**Kick-off: baby push walker with an activity board**

Parents of children from one to three want one toy that steadies the first steps and then keeps a seated child busy. We will make 20,000 a year, for use indoors.

**Walking**
- Grip height between 430 and 540 mm, with at least 200 mm clear for two hands.
- A 15 kg child leans on the grip with 100 N straight down, at any point along it, without tipping or damaging the walker. The grip and its supports must also bear a forward push of 100 N.
- Empty, it stays upright on a 10 degree slope, facing any way.
- It rolls quietly on hard floors.
- No more than 350 mm wide, 400 mm long and 3.5 kg.

**Playing**
- At least six different hand activities, each moved by 5 N or less. Nothing electric.
- Room to carry small toys: at least 200 x 120 mm, 40 mm deep.

**Safety (EN 71-1 and ASTM F963, under three years)**
- Small attached pieces withstand a 90 N pull and a 0.34 N·m twist.
- Loose or tethered pieces do not fit the 31.7 mm small-parts cylinder. Rounded ends of loose pieces do not pass the 42.7 mm gauge.
- Any cord is at least 1.5 mm thick and under 220 mm free.
- Gaps at moving pieces stay under 5 mm or are at least 12 mm.

**Delivery**
- It ships flat in a carton of 450 x 350 mm inside. An adult puts it together with ordinary hand tools.

We are wooden-toy makers. We cut no groove deeper than half the thickness of the wood, and we assemble by hand, so keep the kinds of fastener few.

# The design

**Where the child leans**

The lean on the grip decides the layout. I expect the walker to weigh about 2.75 kg, or 27 N, with its centre of mass some 155 mm ahead of the rear axle. A grip 50 mm behind that axle would tip it backwards: 100 N × 50 mm is 5.0 N·m, against 27 N × 155 mm = 4.2 N·m. The grip should therefore stand ahead of the rear axle, yet far enough back for the child to walk behind it.

I want straight arms that continue the line of the activity board, because they are simple to cut. The board's slope then places the grip. With the board's foot at the front and the grip 482 mm up, an upright board puts the grip over the front axle. A 60 degree slope puts it directly over the rear axle. At 65 degrees it stands 49 mm ahead of the rear axle, and I take that. The wheelbase is 250 mm and the tyres are 96 mm across, so the walker is 346 mm long.

**A frame that packs flat**

Two side panels carry the wheels. A panel and arm in one piece would measure about 515 mm from nose to tip, longer than the carton. I make the arms separate, 318 mm long, and bolt each to its panel at two points 80 mm apart. One bolt would let the arm swing.

The worst case for an arm is the whole 100 N push at one end of the grip. Square to the arm that is 91 N, and 197 mm down, at the upper bolt, it makes 17.9 N·m. The 9 x 36 mm section, less its 8.2 mm hole, has a modulus of about 1,920 mm³, so the stress is about 9 MPa. Plywood bears several times that. The couple puts 90.6 × 277 / 80 = 314 N on the upper bolt.

Panels, arms and activity board are all 9 mm plywood. In 18 mm sheet these five pieces would double their 1.2 kg and take the walker to nearly 4 kg, over the limit. I keep 18 mm for the two cross boards, whose ends must take 4 mm screws. They are one piece used twice. With the activity board they hold the panels parallel.

A 6 mm plywood floor lies in 4.5 mm deep grooves in the panels and cross boards, which is half the panel's thickness. It laps 4 mm on every side and needs no fasteners. It makes a bin 149 x 256 mm and 54 mm deep.

The grip is an 18 mm beech dowel with 238 mm clear between the arms. With 100 N at its middle, 100 × 238 / 4 over a modulus of 573 mm³ gives 10 MPa, where beech breaks at about 100 MPa. Its ends sit 4 mm deep in D-shaped seats, so wood carries the shear and the twist, and one screw at each end only draws the joint tight.

**Wheels that cannot be screwed tight**

A wooden wheel turning on a plain bolt binds as soon as someone tightens the bolt. I put a steel sleeve 14.8 mm long on each M6 bolt, and the bolt clamps the sleeve. The 18 mm plywood wheel turns on it in two flanged nylon bushes and keeps 0.8 mm of end play. The bushes have an 8.4 mm bore for the 8 mm sleeve, since pressing them into a painted hub closes them; I estimate by up to 0.18 mm. The bolt's head lies sunk in the hub.

The tyres are moulded in natural rubber, with a bore 1.6 mm under the rim. They stretch on, and a rib holds them in the rim's groove.

If one rear wheel takes the whole rear share of the lean and of the walker's weight, it carries about 91 N. That acts 12 mm outside the panel and bends the bolt with 1.1 N·m, about 100 MPa at the thread's core, which steel bears.

**Seven toys on a slope, one on each side**

The 276 x 340 mm board carries gears, a mirror, an abacus, a door, two picture blocks, a sound block with a tethered striker, and a xylophone. Each panel adds a knob in a winding slot. The beads and pins are small parts if they come free, so every wooden mount is screwed from behind, where a child cannot reach the screw heads from the front. One 3 x 16 mm screw serves all of them.

- **Gears.** They have 12, 10 and 8 round-tipped teeth, routed in plywood so that no tooth has only short grain. Each is glued to a headed beech pin that turns in the board.
- **Mirror.** A 78 mm frame turns on two steel pins in an 87 mm notch. The mirror is acrylic, which does not splinter like glass.
- **Beads and blocks.** They run on 4 mm steel rods over windows, which give fingers and turning corners room.
- **Door.** Screwed-on hinges would rely on tiny screws in 6 mm plywood. I use two headed steel posts through the board. A 90 N pull at the free edge, along the hinge, puts 90 × 50.5 / 36 = 126 N across each post. One post may also take the 90 N itself, which makes 155 N.
- **Striker.** It is 13 mm thick and needs a cylinder of about 32.5 mm. Its 2 mm cord is about 115 mm free.
- **Xylophone.** Five arched steel bars lie on felt close to their nodes, loose under headed steel pins. Lifting the longest bar by its tip with 90 N puts 90 × 72.4 / 57.9 = 113 N on one pin, or about 1.5 MPa in its glue.
- **Mallet.** It has a 46 mm ball at each end, so neither end passes the gauge. It lives in the bin.

A small countersunk hole beside the xylophone stays empty.

**Making and building it**

At 20,000 a year the flat plywood pieces are routed from sheet, except the floor, which is sawn, and holes in edges are drilled in jigs. This asks for stock thicknesses and inside corners that a cutter can follow. Blocks and rails are cut from beech strip, and round pieces from dowel. The tone bars are blanked and arched, the steel bar pins and hinge posts cold headed, and the felt die cut. Screws, bolts, nuts, washers, dowel pins, bushes and cord are bought.

We build the board complete. The door goes on first, because its pins must be pressed in from above and below while the board is bare. We also fit the sliders, tyres and bushes. At home, an adult bolts on the arms and screws both cross boards to one panel. The floor and grip follow, then the second panel. The wheels come next, since they hide the front cross board's screws, and the board goes on last. This takes a screwdriver, two 4 mm hexagon keys and a 10 mm spanner.

**Against the brief**

- Grip: met, 482 mm high with 238 mm clear.
- Size and mass: met, 317 mm wide with the wheels' play, 346 mm long and 2.75 kg.
- Lean of 100 N: met by the sums above. The grip stays inside the wheels at every point.
- Forward push of 100 N: to be tested. The arms' front edges bear on the back of the board, and I have not separated that load from the bolts'. The pull it puts on the board's upper screws must be worked out before release.
- Slope of 10 degrees: met by estimate. The centre of mass, about 140 mm up, shifts 25 mm, and the nearest tipping edge is some 95 mm away.
- Quiet rolling: to be tested.
- Activities: met, eight kinds where six are asked, and nothing electric. Finger force of 5 N: to be tested, since I have not measured the friction.
- Carrying room: met with the mallet taken out, at least 242 mm wide where the slider buttons pass. With the mallet in the bin, 103 of the 149 mm is left beside it, short of 120 mm.
- Pull and twist: to be tested. The glued pins need it most.
- Loose pieces and cord: met. The striker needs 32.5 mm against the cylinder's 31.7 mm, and the mallet's balls 46 mm against the gauge's 42.7 mm. The cord is 2 mm thick and 115 mm free, against 1.5 and 220 mm.
- Moving gaps: missed. The maze slot is 9 mm wide, and its knob passes about 7 mm from the front tyre. A 12 mm slot would take 3 mm from the wood between its runs. Beads, picture blocks, mirror, door, gears and the sliders' buttons also open and close gaps in the forbidden band, with little force. A toy-safety laboratory must judge these before sale.
- Carton and tools: met. The largest flat item is the board with its mirror, 370 x 276 mm.
- Fasteners: kept to three kinds of wood screw, two of M6 bolt and two of nut.

Three more weak spots remain. If the front wheels stop at a door sill, a push of about 5 N without any lean tips the empty walker forwards (27 N × 95 mm / 482 mm). There is no brake or steering. Most edges are rounded by only 1 to 2 mm, and the sound block, picture blocks, mirror mounts, rails, brackets and steel tone bars have sharp ones in the model. These must be rounded or deburred before release.

To do next, none of it yet in the model that follows. All five points hold up its release.

1. Move the front axle 50 mm forward, for a length of 396 mm, and fix 0.5 kg of steel low at the rear axle. Tipping at a sill then takes (27 × 145 + 5 × 300) / 482 = 11 N, to be tried against a toddler's push.
2. Put a friction brake on the rear wheels, so that the walker does not run ahead of the child. Its drag has to be found by trial. With the steel of point 1 the walker weighs 3.25 kg, which leaves 0.25 kg for the brake and the other changes.
3. Narrow the maze slots to 4.5 mm, with 4 mm steel stems. The moved tyre clears the knob.
4. Ask the buyer: may beads, picture blocks, mirror, door, gears and sliders keep their gaps if the laboratory finds them harmless? Without them, two activities remain.
5. Set the rear board 20 mm back, which leaves 149 + 20 − 46 = 123 mm beside the mallet.

design.py (build123d, millimetres) builds the pieces and their assembly, and ends with product, the parts list, where each made piece names the folder of its shop programs. Part 1 of 2:

FILE: design.py
"""Wooden baby push walker with an activity board. It rolls toward +x; the rear axle lies at x = 0."""
from math import asin, atan2, cos, degrees, hypot, radians, sin, tan

from build123d import *


PLY = 9  # panels, arms, board and gears
EDGE, ROUND, LEAD_IN = 1, 1.5, 0.4  # radii of broken and of rounded edges; chamfer of a pin's end
ON, UNDER = (Align.CENTER, Align.CENTER, Align.MIN), (Align.CENTER, Align.CENTER, Align.MAX)

# Wood screws: diameter, length; for each diameter its clearance and pilot drill
FRAME_SCREW, BOARD_SCREW = (4, 35), (3, 25)
TOY_SCREW = (3, 16)
CLEAR, PILOT = {4: 4.5, 3: 3.5}, {4: 2.8, 3: 2.1}
SUNK = 0.3  # heads lie this far under the face

# M6 furniture bolts and their nuts, with ISO metric threads and 4 mm hexagon sockets
THREAD_D, SOCKET_AF, SOCKET_DEEP, BOLT_HEAD_D, HEAD_H, HEAD_ROUND = 6, 4, 2.6, 13, 2, 1.2
ARM_BOLT_L, ARM_NUT_D, ARM_NUT_HEAD_D, ARM_NUT_L, ARM_NUT_THREAD = 12, 8, 17, 15, 12

# Wheels and axles
WHEELBASE, TYRE_D, TYRE_W, TYRE_SIDE = 250, 96, 17, 1.5
AXLE_Z = TYRE_D / 2
WHEEL_D, WHEEL_T, WHEEL_BORE, HUB_D, HUB_DEEP = 87, 18, 9.9, 16, 6
RIM_GROOVE_W, RIM_GROOVE_DEEP, RIB_PLAY = 6, 2, 0.3  # the tyre's rib snaps into the rim's groove
TYRE_GRIP = 1.6  # the tyre's bore is moulded, and drawn, this much under the rim's size
SLEEVE_D, SLEEVE_WALL, SLEEVE_L = 8, 0.8, 14.8  # the bolt clamps it, and the wheel's bushes run on it
BUSH_BORE, BUSH_D, BUSH_L, FLANGE_D, FLANGE_T = 8.4, 10, 5.5, 15, 1  # one in each end of the hub; their flanges take the thrust
AXLE_BOLT_L, AXLE_HOLE = 35, 6.5
WASHER_M6 = (6.4, 18, 1.6)  # bore, outside, thickness
WHEEL_PLAY = SLEEVE_L - 2 * FLANGE_T - (WHEEL_T - HUB_DEEP)

# The slope: u runs across the board, v up it from its lower edge, w out of its face
SLOPE, BOARD_FOOT = 65, (281, 48)
BOARD = Plane((BOARD_FOOT[0], 0, BOARD_FOOT[1]), x_dir=(0, 1, 0), z_dir=(sin(radians(SLOPE)), 0, cos(radians(SLOPE))))
BOARD_W, BOARD_L, BOARD_CORNER, WINDOW_R = 276, 340, 25, 3.5
BOARD_SCREW_V = (40, 304)
SPARE_HOLE, SPARE_HOLE_D, SPARE_SINK_D = (18, 83), 3, 11  # an empty countersunk hole beside the xylophone


def on_board(u, v, w=0):
    """A point of the board's frame, in the product's."""
    return tuple(BOARD.from_local_coords((u, v, w)))


def on_side(v, w):
    """The same as x and z, for the side panels."""
    return on_board(0, v, w)[::2]


# Handle and arms
INSIDE = 256  # between the side panels
ARM_W, ARM_BOLT_V, HANDLE_V = 36, (215, 295), 492
ARM_FOOT_V, ARM_BOLT_HOLE = 210, 8.2
ARM_LINE = -PLY - ARM_W / 2  # w of the arm's middle: its front edge lies on the board
HANDLE_D, HANDLE_SEAT_D, HANDLE_SEAT = 18, 18.4, 4
HANDLE_FLAT, FLAT_L, FLAT_PLAY, SEAT_CORNER = 5, 4.5, 0.15, 1.5  # a flat on each end, this far from the axis, keys it in its D-shaped seat
HANDLE_L = INSIDE - 2 * (PLY - HANDLE_SEAT)

# Side panels. Outlines are rows of arcs (x, z, radius; negative turns right) joined by their tangents
PANEL_FOOT_R = 17
PANEL_Z = AXLE_Z - PANEL_FOOT_R
PANEL_NOSE_V = (AXLE_Z - BOARD_FOOT[1] + (PLY + PANEL_FOOT_R) * cos(radians(SLOPE))) / sin(radians(SLOPE))
PANEL_ARCS = [(*on_side(PANEL_NOSE_V, -PLY - PANEL_FOOT_R), PANEL_FOOT_R), (*on_side(326, -PLY - 3), 3),
              (150, 306, 39), (-47, 316, -158), (191, 44, 203), (0, AXLE_Z, PANEL_FOOT_R)]
MAZE_W = 9
MAZE_ARCS = [(135, 222, 0), (124, 207.5, 17.5), (141.5, 172, -17), (117, 139, 22), (81, 164.5, -20), (64, 130.5, 16.5), (170.5, 93, -16), (158, 81, 0)]

# Toy bin: the floor lies in grooves of the panels and of two like cross boards
REAR_X, CROSS_SCREW_Z = 60, (48, 84)
FRONT_X, CROSS_T, CROSS_H = 227, 18, 65  # the front board's screws lie behind the wheels
FLOOR_T, FLOOR_Z, GROOVE_W, GROOVE_DEEP, FLOOR_PLAY = 6, 36, 6.5, 4.5, 0.5
FLOOR_X, FLOOR_LAP = (REAR_X + FRONT_X) / 2, GROOVE_DEEP - FLOOR_PLAY
FLOOR_L, FLOOR_W = FRONT_X - REAR_X - CROSS_T + 2 * FLOOR_LAP, INSIDE + 2 * FLOOR_LAP
CROSS_SCREWS = [(x, z) for x in (REAR_X, FRONT_X) for z in CROSS_SCREW_Z]

# Maze sliders
KNOB_R, KNOB_T, KNOB_CORNER = 20, 12, 2
BUTTON_D, BUTTON_T, STEM_D, STEM_HOLE, STEM_SEAT, SLIDER_PLAY = 26, 6, 8, 8.1, 7, 1
STEM_L = PLY + SLIDER_PLAY + STEM_SEAT

# Gears: round-tipped teeth, which press at about 30 degrees at the steepest; the medium gear meshes with the other two
MODULE, ADDENDUM, DEDENDUM, TIP_R, ROOT_R = 4.8, 4.5, 5.7, 3.1, 3.5
LARGE, MEDIUM, SMALL = 12, 10, 8  # teeth
MEDIUM_AT, MEDIUM_TURN, GEAR_BEARING = (-35, 224), 23, {LARGE: 138, MEDIUM: 0, SMALL: 55}
GEAR_AT = {n: tuple(Vector(MEDIUM_AT) + Vector(MODULE * (n + MEDIUM) / 2 * (n != MEDIUM), 0).rotate(Axis.Z, a))[:2] for n, a in GEAR_BEARING.items()}
GEAR_PIN_D, GEAR_BORE = 8, 8.1
JOURNAL_D, JOURNAL_HOLE, GEAR_HEAD_D, GEAR_HEAD_T, GEAR_PLAY, GEAR_SHIM = 10, 10.5, 16, 4, 1, (10.5, 18, 0.5)
JOURNAL_L = GEAR_PLAY + PLY + GEAR_SHIM[2]

# Mirror, cut from mirrored acrylic sheet
FRAME_D, FRAME_T, FRAME_ROUND, MIRROR_D, MIRROR_TILT, NOTCH_D = 78, 12, 2, 50, -11, 87
MIRROR_T, RECESS_D, RECESS_DEEP = 2, 51, 2.5
PIVOT_L, PIVOT_W, PIVOT_H = 36, 18, 10
PIVOT_PIN, PIN_HOLE, PIN_SEAT, PIVOT_HOLE, PIVOT_PLAY, PIVOT_SCREWS = (3, 20), 2.8, 9, 3.4, 0.5, (12, 27)
MIRROR_V = BOARD_L - PIVOT_W / 2
PIVOT_DEEP = FRAME_D / 2 - PIN_SEAT + PIVOT_PIN[1] - NOTCH_D / 2 + PIVOT_PLAY

# each has rods between two brackets, over a window
ROD_D, ROD_L, ROD_HOLE, RUN_HOLE, ROD_PLAY = 4, 79, 4.2, 4.5, 0.5
BRACKET_H, BRACKET_CORNER, BRACKET_SCREW = 12, 3, 20
ABACUS_AT, ABACUS_SPAN, ABACUS_WINDOW, ABACUS_END_L, ABACUS_END_T, ABACUS_ROD_V = (69, 253), 66, 55, 58, 10, (13.5, -13.5)
BEAD_D, BEAD_L, BEAD_U = 17, 16, ((-20, -3.5, 14), (-17, -0.5, 16))
TILES_AT, TILES_SPAN, TILES_WINDOW, TILE_BRACKET_L, TILE_BRACKET_T = (-54, 67), 72, 52, 60, 12
TILE_W, TILE_L, TILE_T = 45, 33.5, 9
SPACER = (4.3, 9, 0.8)
TILE_PITCH = (TILES_SPAN - SPACER[2]) / 2

# Door: two steel pins in its left edge turn in two posts, whose heads lie behind the board. Shut or open, its free edge lies on the board
DOOR_AT, DOOR_W, DOOR_H, DOOR_T, DOOR_CORNER, DOOR_CROWN, DOOR_SHOULDER = (39, 142), 54, 68, 6, 2, 32, 18  # at its lower left corner
HINGE_U, HINGE_W, POST_V = 3.5, 4.5, (10, 46)  # the pins from that edge and over the board; the posts from that corner
HINGE_PIN, HINGE_BORE = (2, 20), 1.8  # pressed in and sunk
HINGE_SEATS = ((22, -1), (34, 1))  # each hole's floor and way out: one hole would be too deep to drill, so the upper opens on the arch
POST_D, POST_HOLE, POST_TIP, POST_EYE, POST_HEAD_D, POST_HEAD_T = 4, 4.1, 2.5, 2.2, 8, 1.5
DOOR_SLOT_W, DOOR_SLOT_DEEP = 4.6, 7
POSTS = [(DOOR_AT[0] + HINGE_U, DOOR_AT[1] + v) for v in POST_V]
DOOR_LEAN = degrees(asin((HINGE_W - DOOR_T / 2) / (DOOR_W - HINGE_U - ROUND)))
DOOR_SWING = round(180 + 2 * DOOR_LEAN, 1)

# Sound block and the striker that taps it, which is too large for the 31.7 mm small-parts cylinder of EN 71-1
BLOCK_AT, BLOCK_L, BLOCK_W, BLOCK_T = (-53, 151), 72, 40, 10
BLOCK_SCREW = 21
STRIKER_AT, STRIKER_R, STRIKER_CORNER, STRIKER_T = (-95, 56), 22, 2.5, 13
CORD_D, CORD_HOLE, CORD_U, CORD_SLANT = 2, 2.5, -29, -5  # from the block's middle; aside, on its way down the block
KNOT, KNOT_D, BLOCK_KNOT_V, BLOCK_KNOT_DEEP = 5, 8, 8, 6  # one knot is shut in between block and board
PLUG_D, PLUG_L, PLUG_HOLE, STRIKER_KNOT_DEEP = 8, 4.5, 8.1, 10  # the other under a plug in the striker

# Xylophone: a bar's pitch goes with the inverse square of its length; C (about 2,100 Hz), D, E, F, G from the bottom up
XYLO_AT, RAIL_SPREAD, RAIL_SPLAY, RAIL_L, RAIL_W, RAIL_H, FELT_T = (74, 75), 29, 4, 105, 12, 11, 1.5
BAR_PITCH, BAR_LENGTHS, BAR_W, BAR_CORNER, BAR_T, BAR_R, BAR_ARC = 21, (93, 88, 83, 80.5, 76), 18, 2, 1, 12.5, 82  # the arch sets the pitch
BAR_H = BAR_R + BAR_T - BAR_R * cos(radians(BAR_ARC / 2))
BAR_V = [(k - 2) * BAR_PITCH for k in range(len(BAR_LENGTHS))]
BAR_PIN_U = [RAIL_SPREAD - v * tan(radians(RAIL_SPLAY)) for v in BAR_V]
BAR_PIN_HEAD, BAR_PIN_HEAD_T, BAR_PIN_DOME = 11, 2.8, 2
BAR_PIN_D, BAR_PIN_HOLE, BAR_PIN_DEEP, BAR_HOLE, BAR_PLAY = 3, 3.1, 8.5, 3.8, 0.6  # a slim steel shank leaves the bar and the rail wide walls
BAR_PIN_FILLET, KEY_D, KEY_W, KEY_FROM_TIP = 0.3, 2.6, 0.8, (1.5, 3.5)  # under the head; ring grooves that key the glue
RAIL_FALL = 6  # degrees: a rail's top falls outward, so that the bars lie only on the felt's inner edge, at their nodes
RAIL_SECTION = [(-RAIL_W / 2, 0), (RAIL_W / 2, 0), (RAIL_W / 2, RAIL_H - RAIL_W * tan(radians(RAIL_FALL))), (-RAIL_W / 2, RAIL_H)]
BAR_PIN_L = BAR_PIN_DEEP + FELT_T + BAR_H + BAR_PLAY
RAIL_PINS = [(0, v / cos(radians(RAIL_SPLAY))) for v in BAR_V]
RAIL_SCREWS = [(0, s * 1.5 * BAR_PITCH) for s in (-1, 1)]
RAILS = [Pos(XYLO_AT[0] + s * RAIL_SPREAD, XYLO_AT[1]) * Rot(0, 0, s * RAIL_SPLAY + 90 - s * 90) for s in (-1, 1)]

# The xylophone's mallet, which lies in the bin. It has a ball at each end, so that neither enters the 42.7 mm throat gauge of EN 71-1 and ASTM F963
MALLET_D, MALLET_HEAD_L, STICK_D, STICK_L, STICK_HOLE, STICK_SEAT = 46, 43, 12, 115, 12.1, 20

# Hole patterns of the board
BOARD_SCREWS = [(s * (INSIDE + PLY) / 2, v) for s in (-1, 1) for v in BOARD_SCREW_V]
TOY_SCREWS = [
    *[(ABACUS_AT[0] + s * (ABACUS_SPAN + ABACUS_END_T) / 2, ABACUS_AT[1] + t * BRACKET_SCREW) for s in (-1, 1) for t in (-1, 1)],
    *[(TILES_AT[0] + t * BRACKET_SCREW, TILES_AT[1] + s * (TILES_SPAN + TILE_BRACKET_T) / 2) for s in (-1, 1) for t in (-1, 1)],
    *[(s * (NOTCH_D / 2 + u), MIRROR_V) for s in (-1, 1) for u in PIVOT_SCREWS],
    *[tuple((rail * Pos(p)).position)[:2] for rail in RAILS for p in RAIL_SCREWS],
    *[(BLOCK_AT[0] + s * BLOCK_SCREW, BLOCK_AT[1]) for s in (-1, 1)]]


def tangent(a, b):
    """The ends of the straight that leads from arc a to arc b, and its direction."""
    way = atan2(b[1] - a[1], b[0] - a[0]) - asin((b[2] - a[2]) / hypot(b[0] - a[0], b[1] - a[1]))
    return *(Vector(x + r * sin(way), y - r * cos(way)) for x, y, r in (a, b)), Vector(cos(way), sin(way))


def run_of(arcs, closed=True):
    """A line of arcs and their tangents."""
    straights = [tangent(a, b) for a, b in zip(arcs, arcs[1:] + arcs[:closed])]
    with BuildLine() as line:
        for start, end, _ in straights:
            Line(start, end)
        for (_, end, way), (start, _, _) in zip(straights, straights[1:] + straights[:closed]):
            TangentArc(end, start, tangent=way)
    return line.wire()


def facing(points, z, way=1):
    """Places for holes that enter a face at height z: the upper one, or with way = -1 the lower."""
    return [Plane((x, y, z), z_dir=(0, 0, way)).location for x, y in points]


def sink_d(screw):
    return 2 * (screw[0] + SUNK)


def pilot_depth(screw, through):
    return screw[1] + SUNK - through + 0.5


def screw_hole(screw):
    CounterSinkHole(CLEAR[screw[0]] / 2, sink_d(screw) / 2, counter_sink_angle=90)


def pilot_hole(screw, through=PLY):
    Cylinder(PILOT[screw[0]] / 2, pilot_depth(screw, through), align=UNDER, mode=Mode.SUBTRACT)


def rims(piece, *ends):
    """The edges of a flat piece's lower (0) and upper (-1) face."""
    return [edge for end in ends for edge in piece.faces().sort_by(Axis.Z)[end].edges()]


def panel_outline():
    return Face(run_of(PANEL_ARCS))


def maze_outline():
    return Face(run_of(MAZE_ARCS, closed=False).offset_2d(MAZE_W / 2))


def floor_groove():
    with BuildSketch() as groove:
        with Locations((FLOOR_X, FLOOR_Z + GROOVE_W / 2)):
            SlotCenterToCenter(FLOOR_L, GROOVE_W)
    return groove.face()


def make_right_panel():
    """Its inner face lies on z = 0."""
    with BuildPart() as panel:
        extrude(panel_outline(), PLY, dir=(0, 0, 1))
        extrude(maze_outline(), PLY, dir=(0, 0, 1), mode=Mode.SUBTRACT)
        fillet(rims(panel, 0, -1), EDGE)
        extrude(floor_groove(), GROOVE_DEEP, mode=Mode.SUBTRACT)
        with Locations((0, AXLE_Z), (WHEELBASE, AXLE_Z)):
            Hole(AXLE_HOLE / 2)
        with Locations(*[on_side(v, ARM_LINE) for v in ARM_BOLT_V]):
            Hole(ARM_BOLT_HOLE / 2)
        with Locations(*facing(CROSS_SCREWS, PLY)):
            screw_hole(FRAME_SCREW)
        with Locations(*[Plane((*on_side(v, -PLY), PLY / 2), z_dir=(BOARD.z_dir.X, BOARD.z_dir.Z, 0)) for v in BOARD_SCREW_V]):
            pilot_hole(BOARD_SCREW)
    return panel.part


def make_left_panel():
    return mirror(make_right_panel(), Plane.XY)


def arm_outline():
    with BuildSketch() as outline:
        SlotCenterPoint((0, (ARM_FOOT_V + HANDLE_V) / 2), (0, HANDLE_V), ARM_W)
    return outline.face()


def handle_seat():
    with BuildSketch() as seat:
        with Locations((0, HANDLE_V)):
            Circle(HANDLE_SEAT_D / 2)
        with Locations((0, HANDLE_V - HANDLE_FLAT - FLAT_PLAY)):
            Rectangle(ARM_W, ARM_W, align=(Align.CENTER, Align.MAX), mode=Mode.SUBTRACT)
        fillet(seat.vertices().group_by(Axis.Y)[0], SEAT_CORNER)
    return seat.face()


def make_arm():
    """Its y is the board's v, and its inner face lies on z = 0."""
    with BuildPart() as arm:
        extrude(arm_outline(), PLY)
        fillet(rims(arm, 0, -1), ROUND)
        with Locations(*[(0, v) for v in ARM_BOLT_V]):
            Hole(ARM_BOLT_HOLE / 2)
        extrude(handle_seat(), HANDLE_SEAT, mode=Mode.SUBTRACT)
        with Locations((0, HANDLE_V, PLY)):
            screw_hole(FRAME_SCREW)
    return arm.part


def make_handle():
    """It lies along x, with its flats up."""
    with BuildPart() as handle:
        Cylinder(HANDLE_D / 2, HANDLE_L, rotation=(0, 90, 0))
        with Locations(*[(s * HANDLE_L / 2, 0, HANDLE_FLAT) for s in (-1, 1)]):
            Box(2 * FLAT_L, HANDLE_D, HANDLE_D, align=ON, mode=Mode.SUBTRACT)
        with Locations(*[Plane((s * HANDLE_L / 2, 0, 0), z_dir=(s, 0, 0)) for s in (-1, 1)]):
            pilot_hole(FRAME_SCREW, PLY - HANDLE_SEAT)
    return handle.part


def make_rear_board():
    """The front board is the same. Its y is the height over the panels' lower edge, and its inner face lies on z = CROSS_T."""
    with BuildPart() as board:
        with Locations((0, CROSS_H / 2)):
            Box(INSIDE, CROSS_H, CROSS_T, align=ON)
        fillet(board.edges().filter_by(Axis.X), ROUND)
        with Locations((0, FLOOR_Z - PANEL_Z + GROOVE_W / 2, CROSS_T)):
            Box(INSIDE, GROOVE_W, GROOVE_DEEP, align=UNDER, mode=Mode.SUBTRACT)
        with Locations(*[Plane((s * INSIDE / 2, z - PANEL_Z, CROSS_T / 2), z_dir=(s, 0, 0)) for s in (-1, 1) for z in CROSS_SCREW_Z]):
            pilot_hole(FRAME_SCREW)
    return board.part


def make_floor():
    with BuildPart() as floor:
        Box(FLOOR_L, FLOOR_W, FLOOR_T, align=ON)
    return floor.part


def board_outline():
    with BuildSketch() as outline:
        Rectangle(BOARD_W, BOARD_L, align=(Align.CENTER, Align.MIN))
        fillet(outline.vertices().group_by(Axis.Y)[-1], BOARD_CORNER)
        with Locations((0, MIRROR_V + NOTCH_D / 2)):
            SlotCenterToCenter(NOTCH_D, NOTCH_D, rotation=90, mode=Mode.SUBTRACT)
        fillet([corner for end in (0, -1) for corner in outline.vertices().group_by(Axis.Y)[end] if end == 0 or abs(corner.X) < NOTCH_D], WINDOW_R)
    return outline.face()


def board_windows():
    with BuildSketch() as windows:
        with Locations(ABACUS_AT):
            RectangleRounded(ABACUS_SPAN, ABACUS_WINDOW, WINDOW_R)
        with Locations(TILES_AT):
            RectangleRounded(TILES_WINDOW, TILES_SPAN, WINDOW_R)
    return windows.faces()


def make_activity_board():
    """Its face lies on z = 0."""
    with BuildPart() as board:
        extrude(board_outline(), -PLY)
        fillet(rims(board, 0, -1), ROUND)
        extrude(board_windows(), -PLY, mode=Mode.SUBTRACT)
        fillet([edge for end in (0, -1) for window in board.faces().sort_by(Axis.Z)[end].inner_wires() for edge in window.edges()], EDGE)
        with Locations(*BOARD_SCREWS):
            screw_hole(BOARD_SCREW)
        with Locations(*facing(TOY_SCREWS, -PLY, -1)):
            screw_hole(TOY_SCREW)
        with Locations(*GEAR_AT.values()):
            Hole(JOURNAL_HOLE / 2)
        with Locations(*POSTS):
            Hole(POST_HOLE / 2)
        with Locations(SPARE_HOLE):
            CounterSinkHole(SPARE_HOLE_D / 2, SPARE_SINK_D / 2, counter_sink_angle=90)
    return board.part


def make_wheel():
    """Its inner face lies on z = 0."""
    with BuildPart() as wheel:
        Cylinder(WHEEL_D / 2, WHEEL_T, align=ON)
        fillet(rims(wheel, -1), EDGE)
        with BuildSketch(Plane.XZ):
            with Locations((WHEEL_D / 2, WHEEL_T / 2)):
                Rectangle(2 * RIM_GROOVE_DEEP, RIM_GROOVE_W)
        revolve(mode=Mode.SUBTRACT)
        with Locations((0, 0, WHEEL_T)):
            CounterBoreHole(WHEEL_BORE / 2, HUB_D / 2, HUB_DEEP)
    return wheel.part


def make_tyre():
    seat, half, rib = (WHEEL_D - TYRE_GRIP) / 2, TYRE_W / 2, RIM_GROOVE_W / 2 - RIB_PLAY
    side, root = WHEEL_D / 2 + TYRE_SIDE, seat - RIM_GROOVE_DEEP + RIB_PLAY
    with BuildPart() as tyre:
        with BuildSketch(Plane.XZ) as section:
            with BuildLine():
                ThreePointArc((side, -half), (TYRE_D / 2, 0), (side, half))
                Polyline((side, half), (seat, half), (seat, rib), (root, rib), (root, -rib), (seat, -rib), (seat, -half), (side, -half))
            make_face()
            fillet([corner for corner in section.vertices() if corner.X > seat + 1 and abs(corner.Y) > rib], EDGE)
        revolve()
    return tyre.part


def make_ring(bore, outside, thickness):
    with BuildPart() as ring:
        Cylinder(outside / 2, thickness, align=ON)
        Hole(bore / 2)
    return ring.part


def make_axle_sleeve():
    return make_ring(SLEEVE_D - 2 * SLEEVE_WALL, SLEEVE_D, SLEEVE_L)


def knob_outline():
    with BuildSketch() as outline:
        RegularPolygon(KNOB_R, 6)
        fillet(outline.vertices(), KNOB_CORNER)
    return outline.face()

def make_slider_knob():
    with BuildPart() as knob:
        extrude(knob_outline(), KNOB_T)
        fillet(rims(knob, -1), EDGE)
        Cylinder(STEM_HOLE / 2, STEM_SEAT, align=ON, mode=Mode.SUBTRACT)
    return knob.part


def make_slider_button():
    """The stem is glued into the knob and bottoms there, which leaves the slider its play on the panel."""
    with BuildPart() as button:
        Cylinder(BUTTON_D / 2, BUTTON_T, align=UNDER)
        fillet(rims(button, 0, -1), ROUND)
        Cylinder(STEM_D / 2, STEM_L, align=ON)
        chamfer(rims(button, -1), LEAD_IN)
    return button.part


def gear_outline(teeth):
    """A tooth points along x."""
    pitch_r, arcs = MODULE * teeth / 2, []
    for k in range(2 * teeth):
        centre, r = (pitch_r - DEDENDUM + ROOT_R, -ROOT_R) if k % 2 else (pitch_r + ADDENDUM - TIP_R, TIP_R)
        arcs.append((centre * cos(radians(k * 180 / teeth)), centre * sin(radians(k * 180 / teeth)), r))
    return Face(run_of(arcs))


def make_gear(teeth):
    with BuildPart() as gear:
        extrude(gear_outline(teeth), PLY, dir=(0, 0, 1))
        fillet(rims(gear, -1), EDGE)
        Hole(GEAR_BORE / 2)
    return gear.part


def make_large_gear():
    return make_gear(LARGE)


def make_medium_gear():
    return make_gear(MEDIUM)


def make_small_gear():
    return make_gear(SMALL)


def make_gear_pin():
    """The gear is glued on against the shoulder at z = 0; the head stays behind the board."""
    with BuildPart() as pin:
        with Locations((0, 0, -JOURNAL_L)):
            Cylinder(GEAR_HEAD_D / 2, GEAR_HEAD_T, align=UNDER)
        fillet(rims(pin, 0), ROUND)
        Cylinder(JOURNAL_D / 2, JOURNAL_L, align=UNDER)
        Cylinder(GEAR_PIN_D / 2, PLY, align=ON)
        chamfer(rims(pin, -1), LEAD_IN)
    return pin.part


def make_mirror_frame():
    with BuildPart() as frame:
        Cylinder(FRAME_D / 2, FRAME_T)
        fillet(rims(frame, 0, -1), FRAME_ROUND)
        with Locations((0, 0, FRAME_T / 2)):
            Cylinder(RECESS_D / 2, RECESS_DEEP, align=UNDER, mode=Mode.SUBTRACT)
        with Locations(*[Plane((s * FRAME_D / 2, 0, 0), z_dir=(s, 0, 0)) for s in (-1, 1)]):
            Cylinder(PIN_HOLE / 2, PIN_SEAT, align=UNDER, mode=Mode.SUBTRACT)
    return frame.part


def make_mirror():
    with BuildPart() as disc:
        Cylinder(MIRROR_D / 2, MIRROR_T, align=ON)
    return disc.part


def make_pivot_block():
    """Its end toward the mirror lies at x = 0."""
    with BuildPart() as block:
        with BuildSketch(Plane.YZ):
            RectangleRounded(PIVOT_W, PIVOT_H, EDGE, align=(Align.CENTER, Align.MIN))
        extrude(amount=PIVOT_L)
        with Locations(Plane((0, 0, PIVOT_H / 2), z_dir=(-1, 0, 0))):
            Cylinder(PIVOT_HOLE / 2, PIVOT_DEEP, align=UNDER, mode=Mode.SUBTRACT)
        with Locations(*facing([(u, 0) for u in PIVOT_SCREWS], 0, -1)):
            pilot_hole(TOY_SCREW)
    return block.part


def bracket_outline(length):
    with BuildSketch() as outline:
        Rectangle(length, BRACKET_H, align=(Align.CENTER, Align.MIN))
        fillet(outline.vertices().group_by(Axis.Y)[-1], BRACKET_CORNER)
    return outline.face()


def rod_depth(span):
    return (ROD_L - span) / 2 + ROD_PLAY


def make_bracket(length, thickness, rods, span):
    """It stands on the board at y = 0, and the rods enter its face at z = 0."""
    with BuildPart() as bracket:
        extrude(bracket_outline(length), -thickness)
        with Locations(*[(x, BRACKET_H / 2) for x in rods]):
            Cylinder(ROD_HOLE / 2, rod_depth(span), align=UNDER, mode=Mode.SUBTRACT)
        with Locations(*[Plane((s * BRACKET_SCREW, 0, -thickness / 2), z_dir=(0, -1, 0)) for s in (-1, 1)]):
            pilot_hole(TOY_SCREW)
    return bracket.part


def make_abacus_end():
    return make_bracket(ABACUS_END_L, ABACUS_END_T, ABACUS_ROD_V, ABACUS_SPAN)


def make_block_bracket():
    return make_bracket(TILE_BRACKET_L, TILE_BRACKET_T, [0], TILES_SPAN)


def make_rod():
    with BuildPart() as rod:
        Cylinder(ROD_D / 2, ROD_L)
    return rod.part


def make_ball(size, length, bore, depth):
    with BuildPart() as ball:
        Sphere(size / 2)
        Box(size, size, length, mode=Mode.INTERSECT)
        with Locations((0, 0, length / 2)):
            Cylinder(bore / 2, depth, align=UNDER, mode=Mode.SUBTRACT)
    return ball.part


def make_bead():
    return make_ball(BEAD_D, BEAD_L, RUN_HOLE, BEAD_L)


def make_picture_block():
    with BuildPart() as block:
        with BuildSketch():
            RectangleRounded(TILE_W, TILE_T, EDGE)
        extrude(amount=TILE_L)
        Hole(RUN_HOLE / 2)
    return block.part


def door_outline():
    spring = DOOR_H - DOOR_CROWN + (DOOR_CROWN ** 2 - (DOOR_W / 2) ** 2) ** 0.5
    with BuildSketch() as outline:
        with BuildLine():
            Polyline((0, spring), (0, 0), (DOOR_W, 0), (DOOR_W, spring))
            ThreePointArc((DOOR_W, spring), (DOOR_W / 2, DOOR_H), (0, spring))
        make_face()
        fillet(outline.vertices().group_by(Axis.Y)[-1], DOOR_SHOULDER)
        fillet(outline.vertices().group_by(Axis.Y)[0], DOOR_CORNER)
    return outline.face()


def door_slots():
    with BuildSketch() as slots:
        with Locations(*[(0, v) for v in POST_V]):
            SlotOverall(2 * DOOR_SLOT_DEEP, DOOR_SLOT_W)
    return slots.faces()


def hinge_seats():
    return [Plane((HINGE_U, v, DOOR_T / 2), z_dir=(0, way, 0)).location for v, way in HINGE_SEATS]


def make_door():
    with BuildPart() as door:
        extrude(door_outline(), DOOR_T, dir=(0, 0, 1))
        fillet(rims(door, 0, -1), ROUND)
        extrude(door_slots(), DOOR_T, mode=Mode.SUBTRACT)
        with Locations(*hinge_seats()):
            Cylinder(HINGE_BORE / 2, DOOR_H, align=ON, mode=Mode.SUBTRACT)
    return door.part


def make_hinge_post():
    """Its head bears on the board's back at z = 0."""
    with BuildPart() as post:
        Cylinder(POST_HEAD_D / 2, POST_HEAD_T, align=UNDER)
        Cylinder(POST_D / 2, PLY + HINGE_W + POST_TIP, align=ON)
        fillet(rims(post, 0, -1), EDGE)
        with Locations((0, 0, PLY + HINGE_W)):
            Cylinder(POST_EYE / 2, POST_D, rotation=(90, 0, 0), mode=Mode.SUBTRACT)
    return post.part


def make_sound_block():
    """The cord leaves the pocket in its back by a groove."""
    with BuildPart() as block:
        Box(BLOCK_L, BLOCK_W, BLOCK_T, align=ON)
        with Locations((CORD_U, BLOCK_KNOT_V)):
            Cylinder(KNOT_D / 2, BLOCK_KNOT_DEEP, align=ON, mode=Mode.SUBTRACT)
            Box(CORD_HOLE, BLOCK_W, CORD_HOLE, align=(Align.CENTER, Align.MIN, Align.MIN), mode=Mode.SUBTRACT)
        with Locations(*facing([(s * BLOCK_SCREW, 0) for s in (-1, 1)], 0, -1)):
            pilot_hole(TOY_SCREW)
    return block.part


def striker_outline():
    with BuildSketch() as outline:
        RegularPolygon(STRIKER_R, 3, rotation=-90)
        fillet(outline.vertices(), STRIKER_CORNER)
    return outline.face()


def make_striker():
    """The cord enters its upper side, and is knotted in the pocket of its back."""
    with BuildPart() as striker:
        extrude(striker_outline(), STRIKER_T)
        fillet(rims(striker, 0, -1), EDGE)
        Cylinder(PLUG_HOLE / 2, STRIKER_KNOT_DEEP, align=ON, mode=Mode.SUBTRACT)
        with Locations(Plane((0, STRIKER_R / 2, STRIKER_T / 2), z_dir=(0, 1, 0))):
            Cylinder(CORD_HOLE / 2, STRIKER_R / 2, align=UNDER, mode=Mode.SUBTRACT)
    return striker.part


def make_striker_plug():
    with BuildPart() as plug:
        Cylinder(PLUG_D / 2, PLUG_L, align=ON)
    return plug.part


def make_rail():
    """Its inner side looks along -x."""
    with BuildPart() as rail:
        with BuildSketch(Plane.XZ):
            Polygon(*RAIL_SECTION, align=None)
        extrude(amount=RAIL_L / 2, both=True)
        with Locations(*facing(RAIL_PINS, RAIL_H)):
            Cylinder(BAR_PIN_HOLE / 2, BAR_PIN_DEEP, align=UNDER, mode=Mode.SUBTRACT)
        with Locations(*facing(RAIL_SCREWS, 0, -1)):
            pilot_hole(TOY_SCREW)
    return rail.part


def make_felt_strip():
    with BuildPart() as felt:
        Box(RAIL_W, RAIL_L, FELT_T, align=ON)
        with Locations(*RAIL_PINS):
            Hole(BAR_HOLE / 2)
    return felt.part


def make_tone_bar(k):
    """An arched strip that rests on its two long edges at z = 0."""
    with BuildPart() as bar:
        with BuildSketch(Plane.YZ):
            with BuildLine():
                inner, outer = [CenterArc((0, BAR_H - BAR_T - BAR_R), r, 90 - BAR_ARC / 2, BAR_ARC) for r in (BAR_R, BAR_R + BAR_T)]
                Line(inner @ 0, outer @ 0)
                Line(inner @ 1, outer @ 1)
            make_face()
        extrude(amount=BAR_LENGTHS[k] / 2, both=True)
        with BuildSketch():
            RectangleRounded(BAR_LENGTHS[k], BAR_W, BAR_CORNER)
        extrude(amount=BAR_W, both=True, mode=Mode.INTERSECT)
        with Locations((-BAR_PIN_U[k], 0), (BAR_PIN_U[k], 0)):
            Hole(BAR_HOLE / 2)
    return bar.part


def make_bar_pin():
    """It is glued with epoxy and bottoms in the rail, so that its head stays clear of the bar."""
    with BuildPart() as pin:
        Cylinder(BAR_PIN_HEAD / 2, BAR_PIN_HEAD_T, align=UNDER)
        fillet(rims(pin, 0), BAR_PIN_DOME)
        Cylinder(BAR_PIN_D / 2, BAR_PIN_L, align=ON)
        fillet(pin.edges().filter_by_position(Axis.Z, -BAR_PIN_FILLET / 2, BAR_PIN_FILLET / 2), BAR_PIN_FILLET)
        chamfer(rims(pin, -1), LEAD_IN)
        with BuildSketch(Plane.XZ):
            with Locations(*[(BAR_PIN_D / 2, BAR_PIN_L - z) for z in KEY_FROM_TIP]):
                Rectangle(BAR_PIN_D - KEY_D, KEY_W)
        revolve(mode=Mode.SUBTRACT)
    return pin.part


def make_mallet_head():
    return make_ball(MALLET_D, MALLET_HEAD_L, STICK_HOLE, STICK_SEAT)


def make_mallet_stick():
    with BuildPart() as stick:
        Cylinder(STICK_D / 2, STICK_L)
    return stick.part


# Bought parts
def make_wood_screw(d, length):
    with BuildPart() as screw:
        with BuildSketch(Plane.XZ):
            Polygon((0, 0), (0, -length), (0.1, -length), (d / 2, 1.2 * d - length), (d / 2, -d / 2), (d, 0), align=None)
        revolve()
        with BuildSketch():
            Rectangle(d, d / 4)
            Rectangle(d / 4, d)
        extrude(amount=-0.4 * d, mode=Mode.SUBTRACT)
    return screw.part


def make_socket_bolt(length, head_d=BOLT_HEAD_D, shank_d=THREAD_D):
    with BuildPart() as bolt:
        Cylinder(head_d / 2, HEAD_H, align=ON)
        fillet(rims(bolt, -1), HEAD_ROUND)
        Cylinder(shank_d / 2, length, align=UNDER)
        chamfer(rims(bolt, 0), LEAD_IN)
        with BuildSketch(Plane.XY.offset(HEAD_H)):
            RegularPolygon(SOCKET_AF / 2, 6, major_radius=False)
        extrude(amount=-SOCKET_DEEP, mode=Mode.SUBTRACT)
    return bolt.part


def make_sleeve_nut():
    with BuildPart() as nut:
        add(make_socket_bolt(ARM_NUT_L, ARM_NUT_HEAD_D, ARM_NUT_D))
        with Locations((0, 0, -ARM_NUT_L)):
            Cylinder(THREAD_D / 2, ARM_NUT_THREAD, align=ON, mode=Mode.SUBTRACT)
    return nut.part


def make_lock_nut():
    """ISO 7040 M6."""
    with BuildPart() as nut:
        with BuildSketch():
            RegularPolygon(5, 6, major_radius=False)
        extrude(amount=5.2)
        Cylinder(4.7, 7, align=ON)
        fillet(rims(nut, -1), 0.7)
        Hole(THREAD_D / 2)
    return nut.part


def make_dowel_pin(d, length):
    with BuildPart() as pin:
        Cylinder(d / 2, length, align=ON)
        chamfer(rims(pin, 0, -1), d / 10)
    return pin.part


def make_wheel_bush():
    """Its flange bears on the hub at z = 0."""
    with BuildPart() as bush:
        Cylinder(BUSH_D / 2, BUSH_L - FLANGE_T, align=UNDER)
        chamfer(rims(bush, 0), LEAD_IN)
        Cylinder(FLANGE_D / 2, FLANGE_T, align=ON)
        Hole(BUSH_BORE / 2)
    return bush.part


if __name__ == "__main__":
    board, flip, half = BOARD.location, Rot(180, 0, 0), INSIDE / 2
    SIDES = (-1, 1)

    def side(s, x, z, y):
        """A place y from the middle on the right (-1) or left (1) side, with its z pointing outward."""
        return Plane((x, s * y, z), x_dir=(1, 0, 0), z_dir=(0, s, 0)).location

    def gear_place(teeth):
        """Each gear has a gap where the medium one has a tooth."""
        way = GEAR_BEARING[teeth]
        turn = MEDIUM_TURN if teeth == MEDIUM else way + 180 + ((way - MEDIUM_TURN) * MEDIUM + 180) / teeth
        return board * Pos(*GEAR_AT[teeth], GEAR_SHIM[2]) * Rot(0, 0, turn)

    axles = [side(s, x, AXLE_Z, half + PLY) for s in SIDES for x in (0, WHEELBASE)]
    washer_t = WASHER_M6[2]
    hubs = [axle * Pos(0, 0, washer_t + FLANGE_T + WHEEL_PLAY / 2) for axle in axles]
    arm_bolts = [side(s, *on_side(v, ARM_LINE), half) for s in SIDES for v in ARM_BOLT_V]
    handle_at = on_side(HANDLE_V, ARM_LINE)
    dip, (run_start, run_end, run_way) = MAZE_ARCS[4], tangent(*MAZE_ARCS[5:7])
    run_middle, run_half = (run_start + run_end) / 2, (run_end - run_start).length / 2
    dip_range = [degrees(atan2(end.X - dip[0], dip[1] - end.Y)) for end in (tangent(*MAZE_ARCS[4:6])[0], tangent(*MAZE_ARCS[3:5])[1])]
    sliders = [side(-1, dip[0], dip[1] + dip[2], half - SLIDER_PLAY / 2), side(1, run_middle.X, run_middle.Y, half - SLIDER_PLAY / 2)]
    frame = board * Pos(0, MIRROR_V, PIVOT_H / 2) * Rot(MIRROR_TILT, 0, 0)
    abacus, tiles = board * Pos(*ABACUS_AT), board * Pos(*TILES_AT)
    beads = [[abacus * Pos(u, v, BRACKET_H / 2) * Rot(0, 90, 0) for u in row] for v, row in zip(ABACUS_ROD_V, BEAD_U)]
    stack = [tiles * Pos(0, k * TILE_PITCH - TILES_SPAN / 2, BRACKET_H / 2) * Rot(-90, 0, 0) for k in range(3)]
    hinge = board * Pos(DOOR_AT[0] + HINGE_U, DOOR_AT[1], HINGE_W)
    door = hinge * Rot(0, DOOR_LEAN, 0) * Pos(-HINGE_U, 0, -DOOR_T / 2)
    sound_block, striker = board * Pos(*BLOCK_AT), board * Pos(*STRIKER_AT)
    rail_top = Pos(-RAIL_W / 2, 0, RAIL_H) * Rot(0, RAIL_FALL, 0) * Pos(RAIL_W / 2, 0)
    bars = [board * Pos(XYLO_AT[0], XYLO_AT[1] + v, RAIL_H + FELT_T) for v in BAR_V]
    mallet = Pos(FLOOR_X, 0, FLOOR_Z + FLOOR_T + MALLET_D / 2) * Rot(-90, 0, 0)

    arm, wheel, tyre, sleeve = make_arm(), make_wheel(), make_tyre(), make_axle_sleeve()
    knob, button, gear_pin, pivot_block, pivot_pin = make_slider_knob(), make_slider_button(), make_gear_pin(), make_pivot_block(), make_dowel_pin(*PIVOT_PIN)
    abacus_end, bracket, rod, bead, tile = make_abacus_end(), make_block_bracket(), make_rod(), make_bead(), make_picture_block()
    rail, felt, bar_pin, mallet_head = make_rail(), make_felt_strip(), make_bar_pin(), make_mallet_head()
    cross_board, post, hinge_pin, bush = make_rear_board(), make_hinge_post(), make_dowel_pin(*HINGE_PIN), make_wheel_bush()
    frame_screw, board_screw, toy_screw = (make_wood_screw(*size) for size in (FRAME_SCREW, BOARD_SCREW, TOY_SCREW))
    washer, shim, spacer = (make_ring(*size) for size in (WASHER_M6, GEAR_SHIM, SPACER))
    axle_bolt, arm_bolt = make_socket_bolt(AXLE_BOLT_L), make_socket_bolt(ARM_BOLT_L)
    lock_nut, sleeve_nut = make_lock_nut(), make_sleeve_nut()

    assembly = Compound(children=[
        Plane.XZ.offset(half).location * make_right_panel(),  # Right panel-1
        Plane.XZ.offset(-half).location * make_left_panel(),  # Left panel-1
        *[board * Pos(s * (half - PLY), 0, ARM_LINE) * Rot(0, s * 90, 0) * arm for s in SIDES],  # Arm
        *[place * Pos(0, 0, PLY) * arm_bolt for place in arm_bolts],  # Arm bolt
        *[place * Pos(0, 0, -PLY) * flip * sleeve_nut for place in arm_bolts],  # Sleeve nut
        board * Pos(0, HANDLE_V, ARM_LINE) * Rot(90, 0, 0) * make_handle(),  # Handle-1
        Plane((REAR_X - CROSS_T / 2, 0, PANEL_Z), x_dir=(0, 1, 0), z_dir=(1, 0, 0)).location * cross_board,  # Rear board-1
        Plane((FRONT_X + CROSS_T / 2, 0, PANEL_Z), x_dir=(0, -1, 0), z_dir=(-1, 0, 0)).location * cross_board,  # Front board-1
        Pos(FLOOR_X, 0, FLOOR_Z) * make_floor(),  # Floor-1
        *[side(s, x, z, half + PLY - SUNK) * frame_screw for s in SIDES for x, z in CROSS_SCREWS],  # Frame screw
        *[side(s, *handle_at, half - SUNK) * frame_screw for s in SIDES],  # Frame screw
        board * make_activity_board(),  # Activity board-1
        *[board * Pos(u, v, -SUNK) * board_screw for u, v in BOARD_SCREWS],  # Board screw

        *[board * Pos(u, v, SUNK - PLY) * flip * toy_screw for u, v in TOY_SCREWS],  # Toy screw
        *[hub * wheel for hub in hubs],  # Wheel
        *[hub * Pos(0, 0, WHEEL_T / 2) * tyre for hub in hubs],  # Tyre
        *[axle * Pos(0, 0, washer_t) * sleeve for axle in axles],  # Axle sleeve
        *[hub * end * bush for end in (flip, Pos(0, 0, WHEEL_T - HUB_DEEP)) for hub in hubs],  # Wheel bush
        *[axle * Pos(0, 0, z) * washer for z in (0, -PLY - washer_t) for axle in axles],  # Washer
        *[axle * Pos(0, 0, washer_t + SLEEVE_L) * axle_bolt for axle in axles],  # Axle bolt
        *[axle * Pos(0, 0, -PLY - washer_t) * flip * lock_nut for axle in axles],  # Lock nut
        *[place * button for place in sliders],  # Slider button
        *[place * Pos(0, 0, PLY + SLIDER_PLAY) * knob for place in sliders],  # Slider knob
        gear_place(LARGE) * make_large_gear(),  # Large gear-1
        gear_place(MEDIUM) * make_medium_gear(),  # Medium gear-1
        gear_place(SMALL) * make_small_gear(),  # Small gear-1
        *[gear_place(teeth) * gear_pin for teeth in (LARGE, MEDIUM)],  # Yellow gear pin
        gear_place(SMALL) * gear_pin,  # Black gear pin-1
        *[board * Pos(*at) * shim for at in GEAR_AT.values()],  # Gear shim
        frame * make_mirror_frame(),  # Mirror frame-1
        frame * Pos(0, 0, FRAME_T / 2 - RECESS_DEEP) * make_mirror(),  # Mirror-1
        *[frame * Rot(0, s * 90, 0) * Pos(0, 0, FRAME_D / 2 - PIN_SEAT) * pivot_pin for s in SIDES],  # Pivot pin
        *[board * Pos(s * NOTCH_D / 2, MIRROR_V) * Rot(0, 0, 90 - s * 90) * pivot_block for s in SIDES],  # Pivot block
        *[abacus * Pos(s * ABACUS_SPAN / 2, 0) * Rot(0, 0, -s * 90) * Rot(90, 0, 0) * abacus_end for s in SIDES],  # Abacus end
        *[abacus * Pos(0, v, BRACKET_H / 2) * Rot(0, 90, 0) * rod for v in ABACUS_ROD_V],  # Rod
        *[place * bead for place in (beads[0][0], beads[1][2])],  # Plain bead
        beads[0][1] * bead,  # Black bead-1
        beads[0][2] * bead,  # Lilac bead-1
        beads[1][0] * bead,  # Mint bead-1
        beads[1][1] * bead,  # White bead-1
        *[tiles * Pos(0, s * TILES_SPAN / 2) * Rot(0, 0, 90 - s * 90) * Rot(90, 0, 0) * bracket for s in SIDES],  # Block bracket
        tiles * Pos(0, 0, BRACKET_H / 2) * Rot(90, 0, 0) * rod,  # Rod-3
        *[place * spacer for place in stack],  # Spacer
        *[place * Pos(0, 0, (SPACER[2] + TILE_PITCH - TILE_L) / 2) * tile for place in stack[:2]],
        door * make_door(),  # Door-1
        *[door * seat * hinge_pin for seat in hinge_seats()],  # Hinge pin
        *[board * Pos(*at, -PLY) * post for at in POSTS],  # Hinge post
        sound_block * make_sound_block(),  # Sound block-1
        striker * make_striker(),  # Striker-1
        striker * make_striker_plug(),  # Striker plug-1
        *[board * place * rail for place in RAILS],  # Rail
        *[board * place * rail_top * felt for place in RAILS],  # Felt strip
        bars[0] * make_tone_bar(0),  # Tone bar C-1
        bars[1] * make_tone_bar(1),  # Tone bar D-1
        bars[2] * make_tone_bar(2),  # Tone bar E-1
        bars[3] * make_tone_bar(3),  # Tone bar F-1
        bars[4] * make_tone_bar(4),  # Tone bar G-1
        *[place * Pos(s * u, 0, BAR_H + BAR_PLAY) * flip * bar_pin for s in SIDES for place, u in zip(bars, BAR_PIN_U)],  # Bar pin
        *[mallet * end * Pos(0, 0, STICK_SEAT - (STICK_L + MALLET_HEAD_L) / 2) * mallet_head for end in (Pos(), flip)],  # Mallet head
        mallet * make_mallet_stick(),  # Mallet stick-1
    ])

    WHITE, GREY, BLACK, MINT, AQUA, LILAC, YELLOW = (f"#{rgb} paint" for rgb in ("f6f6f6", "e4e4e6", "2c2b2c", "d3e0d8", "b9ebe2", "c5bfca", "f6d9a0"))
    ACROSS, UP, OUT = (list(way) for way in (BOARD.x_dir, BOARD.y_dir, BOARD.z_dir))
    NEAR, DOWN, BEHIND = ([-c for c in way] for way in (ACROSS, UP, OUT))
    BEADS = [["Plain bead-1", "Black bead-1", "Lilac bead-1"], ["Mint bead-1", "White bead-1", "Plain bead-2"]]
    GEARS = {LARGE: ("Large gear-1", "Yellow gear pin-1"), MEDIUM: ("Medium gear-1", "Yellow gear pin-2"), SMALL: ("Small gear-1", "Black gear pin-1")}
    GEAR_NAME = {LARGE: "large gear", MEDIUM: "medium gear", SMALL: "small gear"}

    def made(folder, material, finish):
        return {"folder": folder, "material": material, "finish": finish}

    def connector_bolt(length, grams):
        return {"bought": f"furniture connector bolt M6 x {length}, head 13, 4 mm hex socket, thread lock", "material": "cold-heading steel C10C", "finish": "zinc steel", "grams": grams,
                "threads": [{"male": True, "d": THREAD_D, "pitch": 1, "from": [0, 0, -length], "to": [0, 0, -1]}]}

    def spot(place, *at):
        return list((place * Pos(*at)).position)

    def copies(name, first, last):
        return [f"{name}-{k}" for k in range(first, last + 1)]

    def put(names, way=None, travel=40, **more):
        return {"put": [names] if isinstance(names, str) else names, **({"from": way, "travel": travel} if way else {}), **more}

    def bead_joint(row, k):
        """It slides back to its neighbour, and on to the far end once the beads ahead are there."""
        room = [ABACUS_SPAN / 2 - u - (2.5 - n) * BEAD_L for n, u in enumerate(BEAD_U[row])]
        back = (BEAD_U[row][k - 1] + BEAD_L if k else (BEAD_L - ABACUS_SPAN) / 2) - BEAD_U[row][k]
        return {"name": f"bead {3 * row + k + 1}", "type": "slide", "on": "frame", "moves": f"bead {3 * row + k + 1}", "at": list(beads[row][k].position), "axis": ACROSS,
                "range": [back, room[k]],  # it also goes further back, once the beads behind it have
                "after": {f"bead {3 * row + n + 1}": room[n] for n in range(2, k, -1)}}

    def turns(name, place, axis, **more):
        return {"name": name, "type": "hinge", "on": "frame", "moves": name, "at": list(place.position), "axis": axis, **more}

    def side_steps(k, name, out):
        inward = [-c for c in out]
        return [{"group": name + " side", "steps": [
            put(f"{name} panel-1"), put(f"Arm-{k}", inward), put(copies("Sleeve nut", 2 * k - 1, 2 * k), inward), put(copies("Arm bolt", 2 * k - 1, 2 * k), out),
            put(f"Slider button-{k}", inward), put(f"Slider knob-{k}", out)]}]

    def wheel_steps(k, out):
        inward = [-c for c in out]
        return [{"group": f"wheel {k}", "steps": [
            put(f"Wheel-{k}"), put(f"Tyre-{k}", out), put(f"Wheel bush-{k}", inward), put(f"Wheel bush-{k + 4}", out),
            put(f"Axle sleeve-{k}", out), put(f"Axle bolt-{k}", out, 50), put(f"Washer-{k}", inward)]},
            put(f"@wheel {k}", out), put(f"Washer-{k + 4}", inward, 20), put(f"Lock nut-{k}", inward, 20)]

    bead_joints = [bead_joint(row, k) for row in range(2) for k in range(3)]
    cord_top = sound_block * Pos(CORD_U, BLOCK_W / 2, BLOCK_T + CORD_D / 2)

    product = {
        "name": "Wooden baby push walker toy with activity board",
        "yearly": 20000,
        "pieces": {
            "Right panel": made("right_panel", "plywood", GREY), "Left panel": made("left_panel", "plywood", GREY),
            "Arm": made("arm", "plywood", "maple"), "Handle": made("handle", "beech", BLACK),
            "Rear board": made("rear_board", "plywood", "maple"), "Front board": made("rear_board", "plywood", "maple"), "Floor": made("floor", "plywood", "maple"),
            "Activity board": made("activity_board", "plywood", "maple"),
            "Wheel": made("wheel", "plywood", WHITE), "Tyre": made("tyre", "rubber NR", "black rubber"),
            "Axle sleeve": made("axle_sleeve", "mild steel S235", "zinc steel"),
            "Slider button": made("slider_button", "beech", "beech"), "Slider knob": made("slider_knob", "beech", LILAC),
            "Large gear": made("large_gear", "plywood", WHITE), "Medium gear": made("medium_gear", "plywood", MINT), "Small gear": made("small_gear", "plywood", "maple"),
            "Yellow gear pin": made("gear_pin", "beech", YELLOW), "Black gear pin": made("gear_pin", "beech", BLACK),
            "Mirror frame": made("mirror_frame", "plywood", MINT), "Mirror": made("mirror", "acrylic", "chrome"), "Pivot block": made("pivot_block", "beech", WHITE),
            "Abacus end": made("abacus_end", "beech", BLACK), "Rod": made("rod", "steel C45", "zinc steel"),
            **{f"{name} bead": made("bead", "beech", finish) for name, finish in (("Plain", "beech"), ("Black", BLACK), ("Lilac", LILAC), ("Mint", MINT), ("White", WHITE))},
            "Block bracket": made("block_bracket", "beech", BLACK), "Picture block": made("picture_block", "beech", WHITE),
            "Door": made("door", "plywood", WHITE), "Hinge post": made("hinge_post", "cold-heading steel C10C", "#5a3528 paint"),
            "Sound block": made("sound_block", "beech", "beech"), "Striker": made("striker", "beech", LILAC), "Striker plug": made("striker_plug", "beech", LILAC),
            "Rail": made("rail", "beech", "beech"), "Felt strip": made("felt_strip", "felt", "white felt"), "Bar pin": made("bar_pin", "cold-heading steel C10C", YELLOW),
            "Mallet head": made("mallet_head", "beech", "beech"), "Mallet stick": made("mallet_stick", "beech", "beech"),
            **{f"Tone bar {note}": made(f"tone_bar_{note.lower()}", "steel DC01", finish) for note, finish in zip("CDEFG", (AQUA, BLACK, WHITE, BLACK, AQUA))},
            **{f"{name} screw": {"bought": f"WOOD {d}x{length}"} for name, (d, length) in (("Frame", FRAME_SCREW), ("Board", BOARD_SCREW), ("Toy", TOY_SCREW))},
            "Axle bolt": connector_bolt(AXLE_BOLT_L, 9), "Arm bolt": connector_bolt(ARM_BOLT_L, 4), "Lock nut": {"bought": "ISO7040 M6"},
            "Washer": {"bought": "large or penny washer ISO7093 M6, 18 x 1.6, zinc steel", "material": "mild steel S235", "finish": "zinc steel", "grams": 2.8},
            "Wheel bush": {"bought": "flanged plain bush 8.4 x 10 x 5.5, flange 15, nylon", "material": "PA6", "finish": "white plastic", "grams": 0.3},
            "Pivot pin": {"bought": "ISO2338 3x20"}, "Hinge pin": {"bought": "ISO2338 2x20"},
            "Sleeve nut": {"bought": "sleeve nut M6 x 15, flat head 17, hexagon socket 4, steel", "material": "mild steel S235", "finish": "zinc steel", "grams": 7,
                           "threads": [{"male": False, "d": 6, "pitch": 1, "from": [0, 0, -ARM_NUT_L], "to": [0, 0, ARM_NUT_THREAD - ARM_NUT_L]}]},
            "Gear shim": {"bought": "plastic washer M10, 10.5 x 18 x 0.5, thin, nylon", "material": "PA6", "finish": "white plastic", "grams": 0.1},
            "Spacer": {"bought": "NYLON M4"},
        },
        "bodies": {
            "frame": ["Right panel-1"],
            **{f"wheel {k}": [f"Wheel-{k}", f"Tyre-{k}", f"Wheel bush-{k}", f"Wheel bush-{k + 4}"] for k in range(1, 5)},
            **{f"{name} slider": [f"Slider {piece}-{k}" for piece in ("button", "knob")] for k, name in ((1, "right"), (2, "left"))},
            **{GEAR_NAME[teeth]: list(names) for teeth, names in GEARS.items()},
            "mirror": ["Mirror frame-1", "Mirror-1", *copies("Pivot pin", 1, 2)],
            **{f"bead {k + 1}": [name] for k, name in enumerate(BEADS[0] + BEADS[1])},
            "lower block": ["Picture block-1"], "upper block": ["Picture block-2"],
            "door": ["Door-1", *copies("Hinge pin", 1, 2)],
            "striker": ["Striker-1", "Striker plug-1"],
            "mallet": [*copies("Mallet head", 1, 2), "Mallet stick-1"],
        },
        "joins": [
            *[[f"Tyre-{k}", f"Wheel-{k}", "snap"] for k in range(1, 5)],
            *[[f"Wheel bush-{k + 1}", f"Wheel-{k % 4 + 1}", "press"] for k in range(8)],
            *[[f"Slider knob-{k}", f"Slider button-{k}", "glue"] for k in (1, 2)],
            *[[*names, "glue"] for names in GEARS.values()],
            ["Mirror-1", "Mirror frame-1", "glue"], *[[pin, "Mirror frame-1", "press"] for pin in copies("Pivot pin", 1, 2)],
            *[[f"Felt strip-{k}", f"Rail-{k}", "glue"] for k in (1, 2)],
            *[[f"Bar pin-{k + 1}", f"Rail-{k // 5 + 1}", "glue"] for k in range(10)],
            *[[pin, "Door-1", "press"] for pin in copies("Hinge pin", 1, 2)], *[[name, "Activity board-1", "glue"] for name in copies("Hinge post", 1, 2)],
            ["Striker plug-1", "Striker-1", "glue"], *[[head, "Mallet stick-1", "glue"] for head in copies("Mallet head", 1, 2)],
        ],
        "joints": [
            *[turns(f"wheel {k + 1}", hub, ACROSS) for k, hub in enumerate(hubs)],
            turns("right slider", side(-1, *dip[:2], half), NEAR, range=dip_range, slack=True),
            {"name": "left slider", "type": "slide", "on": "frame", "moves": "left slider", "at": list(sliders[1].position), "axis": [run_way.X, 0, run_way.Y], "range": [-run_half, run_half], "slack": True},
            *[turns(name, gear_place(teeth), OUT) for teeth, name in GEAR_NAME.items()],
            turns("mirror", frame, ACROSS),
            *bead_joints,
            turns("lower block", stack[0], UP), turns("upper block", stack[1], UP),
            turns("door", hinge * Pos(0, sum(POST_V) / 2), DOWN, range=[0, DOOR_SWING], holds_by="hand"),
            turns("striker", cord_top, NEAR, slack=True),  # it goes anywhere that its cord reaches
            {"name": "mallet", "type": "slide", "on": "frame", "moves": "mallet", "at": list(mallet.position), "axis": [0, 0, 1], "range": [0, CROSS_H], "loose": True},
        ],
        "stops": [{"joint": "door", "at": angle, "between": ["Door-1", "Activity board-1"]} for angle in (0, DOOR_SWING)],
        "couples": [{"follows": "medium gear", "drive": "large gear", "ratio": -LARGE / MEDIUM, "between": ["Medium gear-1", "Large gear-1"]},
                    {"follows": "small gear", "drive": "medium gear", "ratio": -MEDIUM / SMALL, "between": ["Small gear-1", "Medium gear-1"]}],
        "rolls": {"along": [1, 0, 0], "wheels": [[f"wheel {k}", f"Tyre-{k}"] for k in range(1, 5)]},
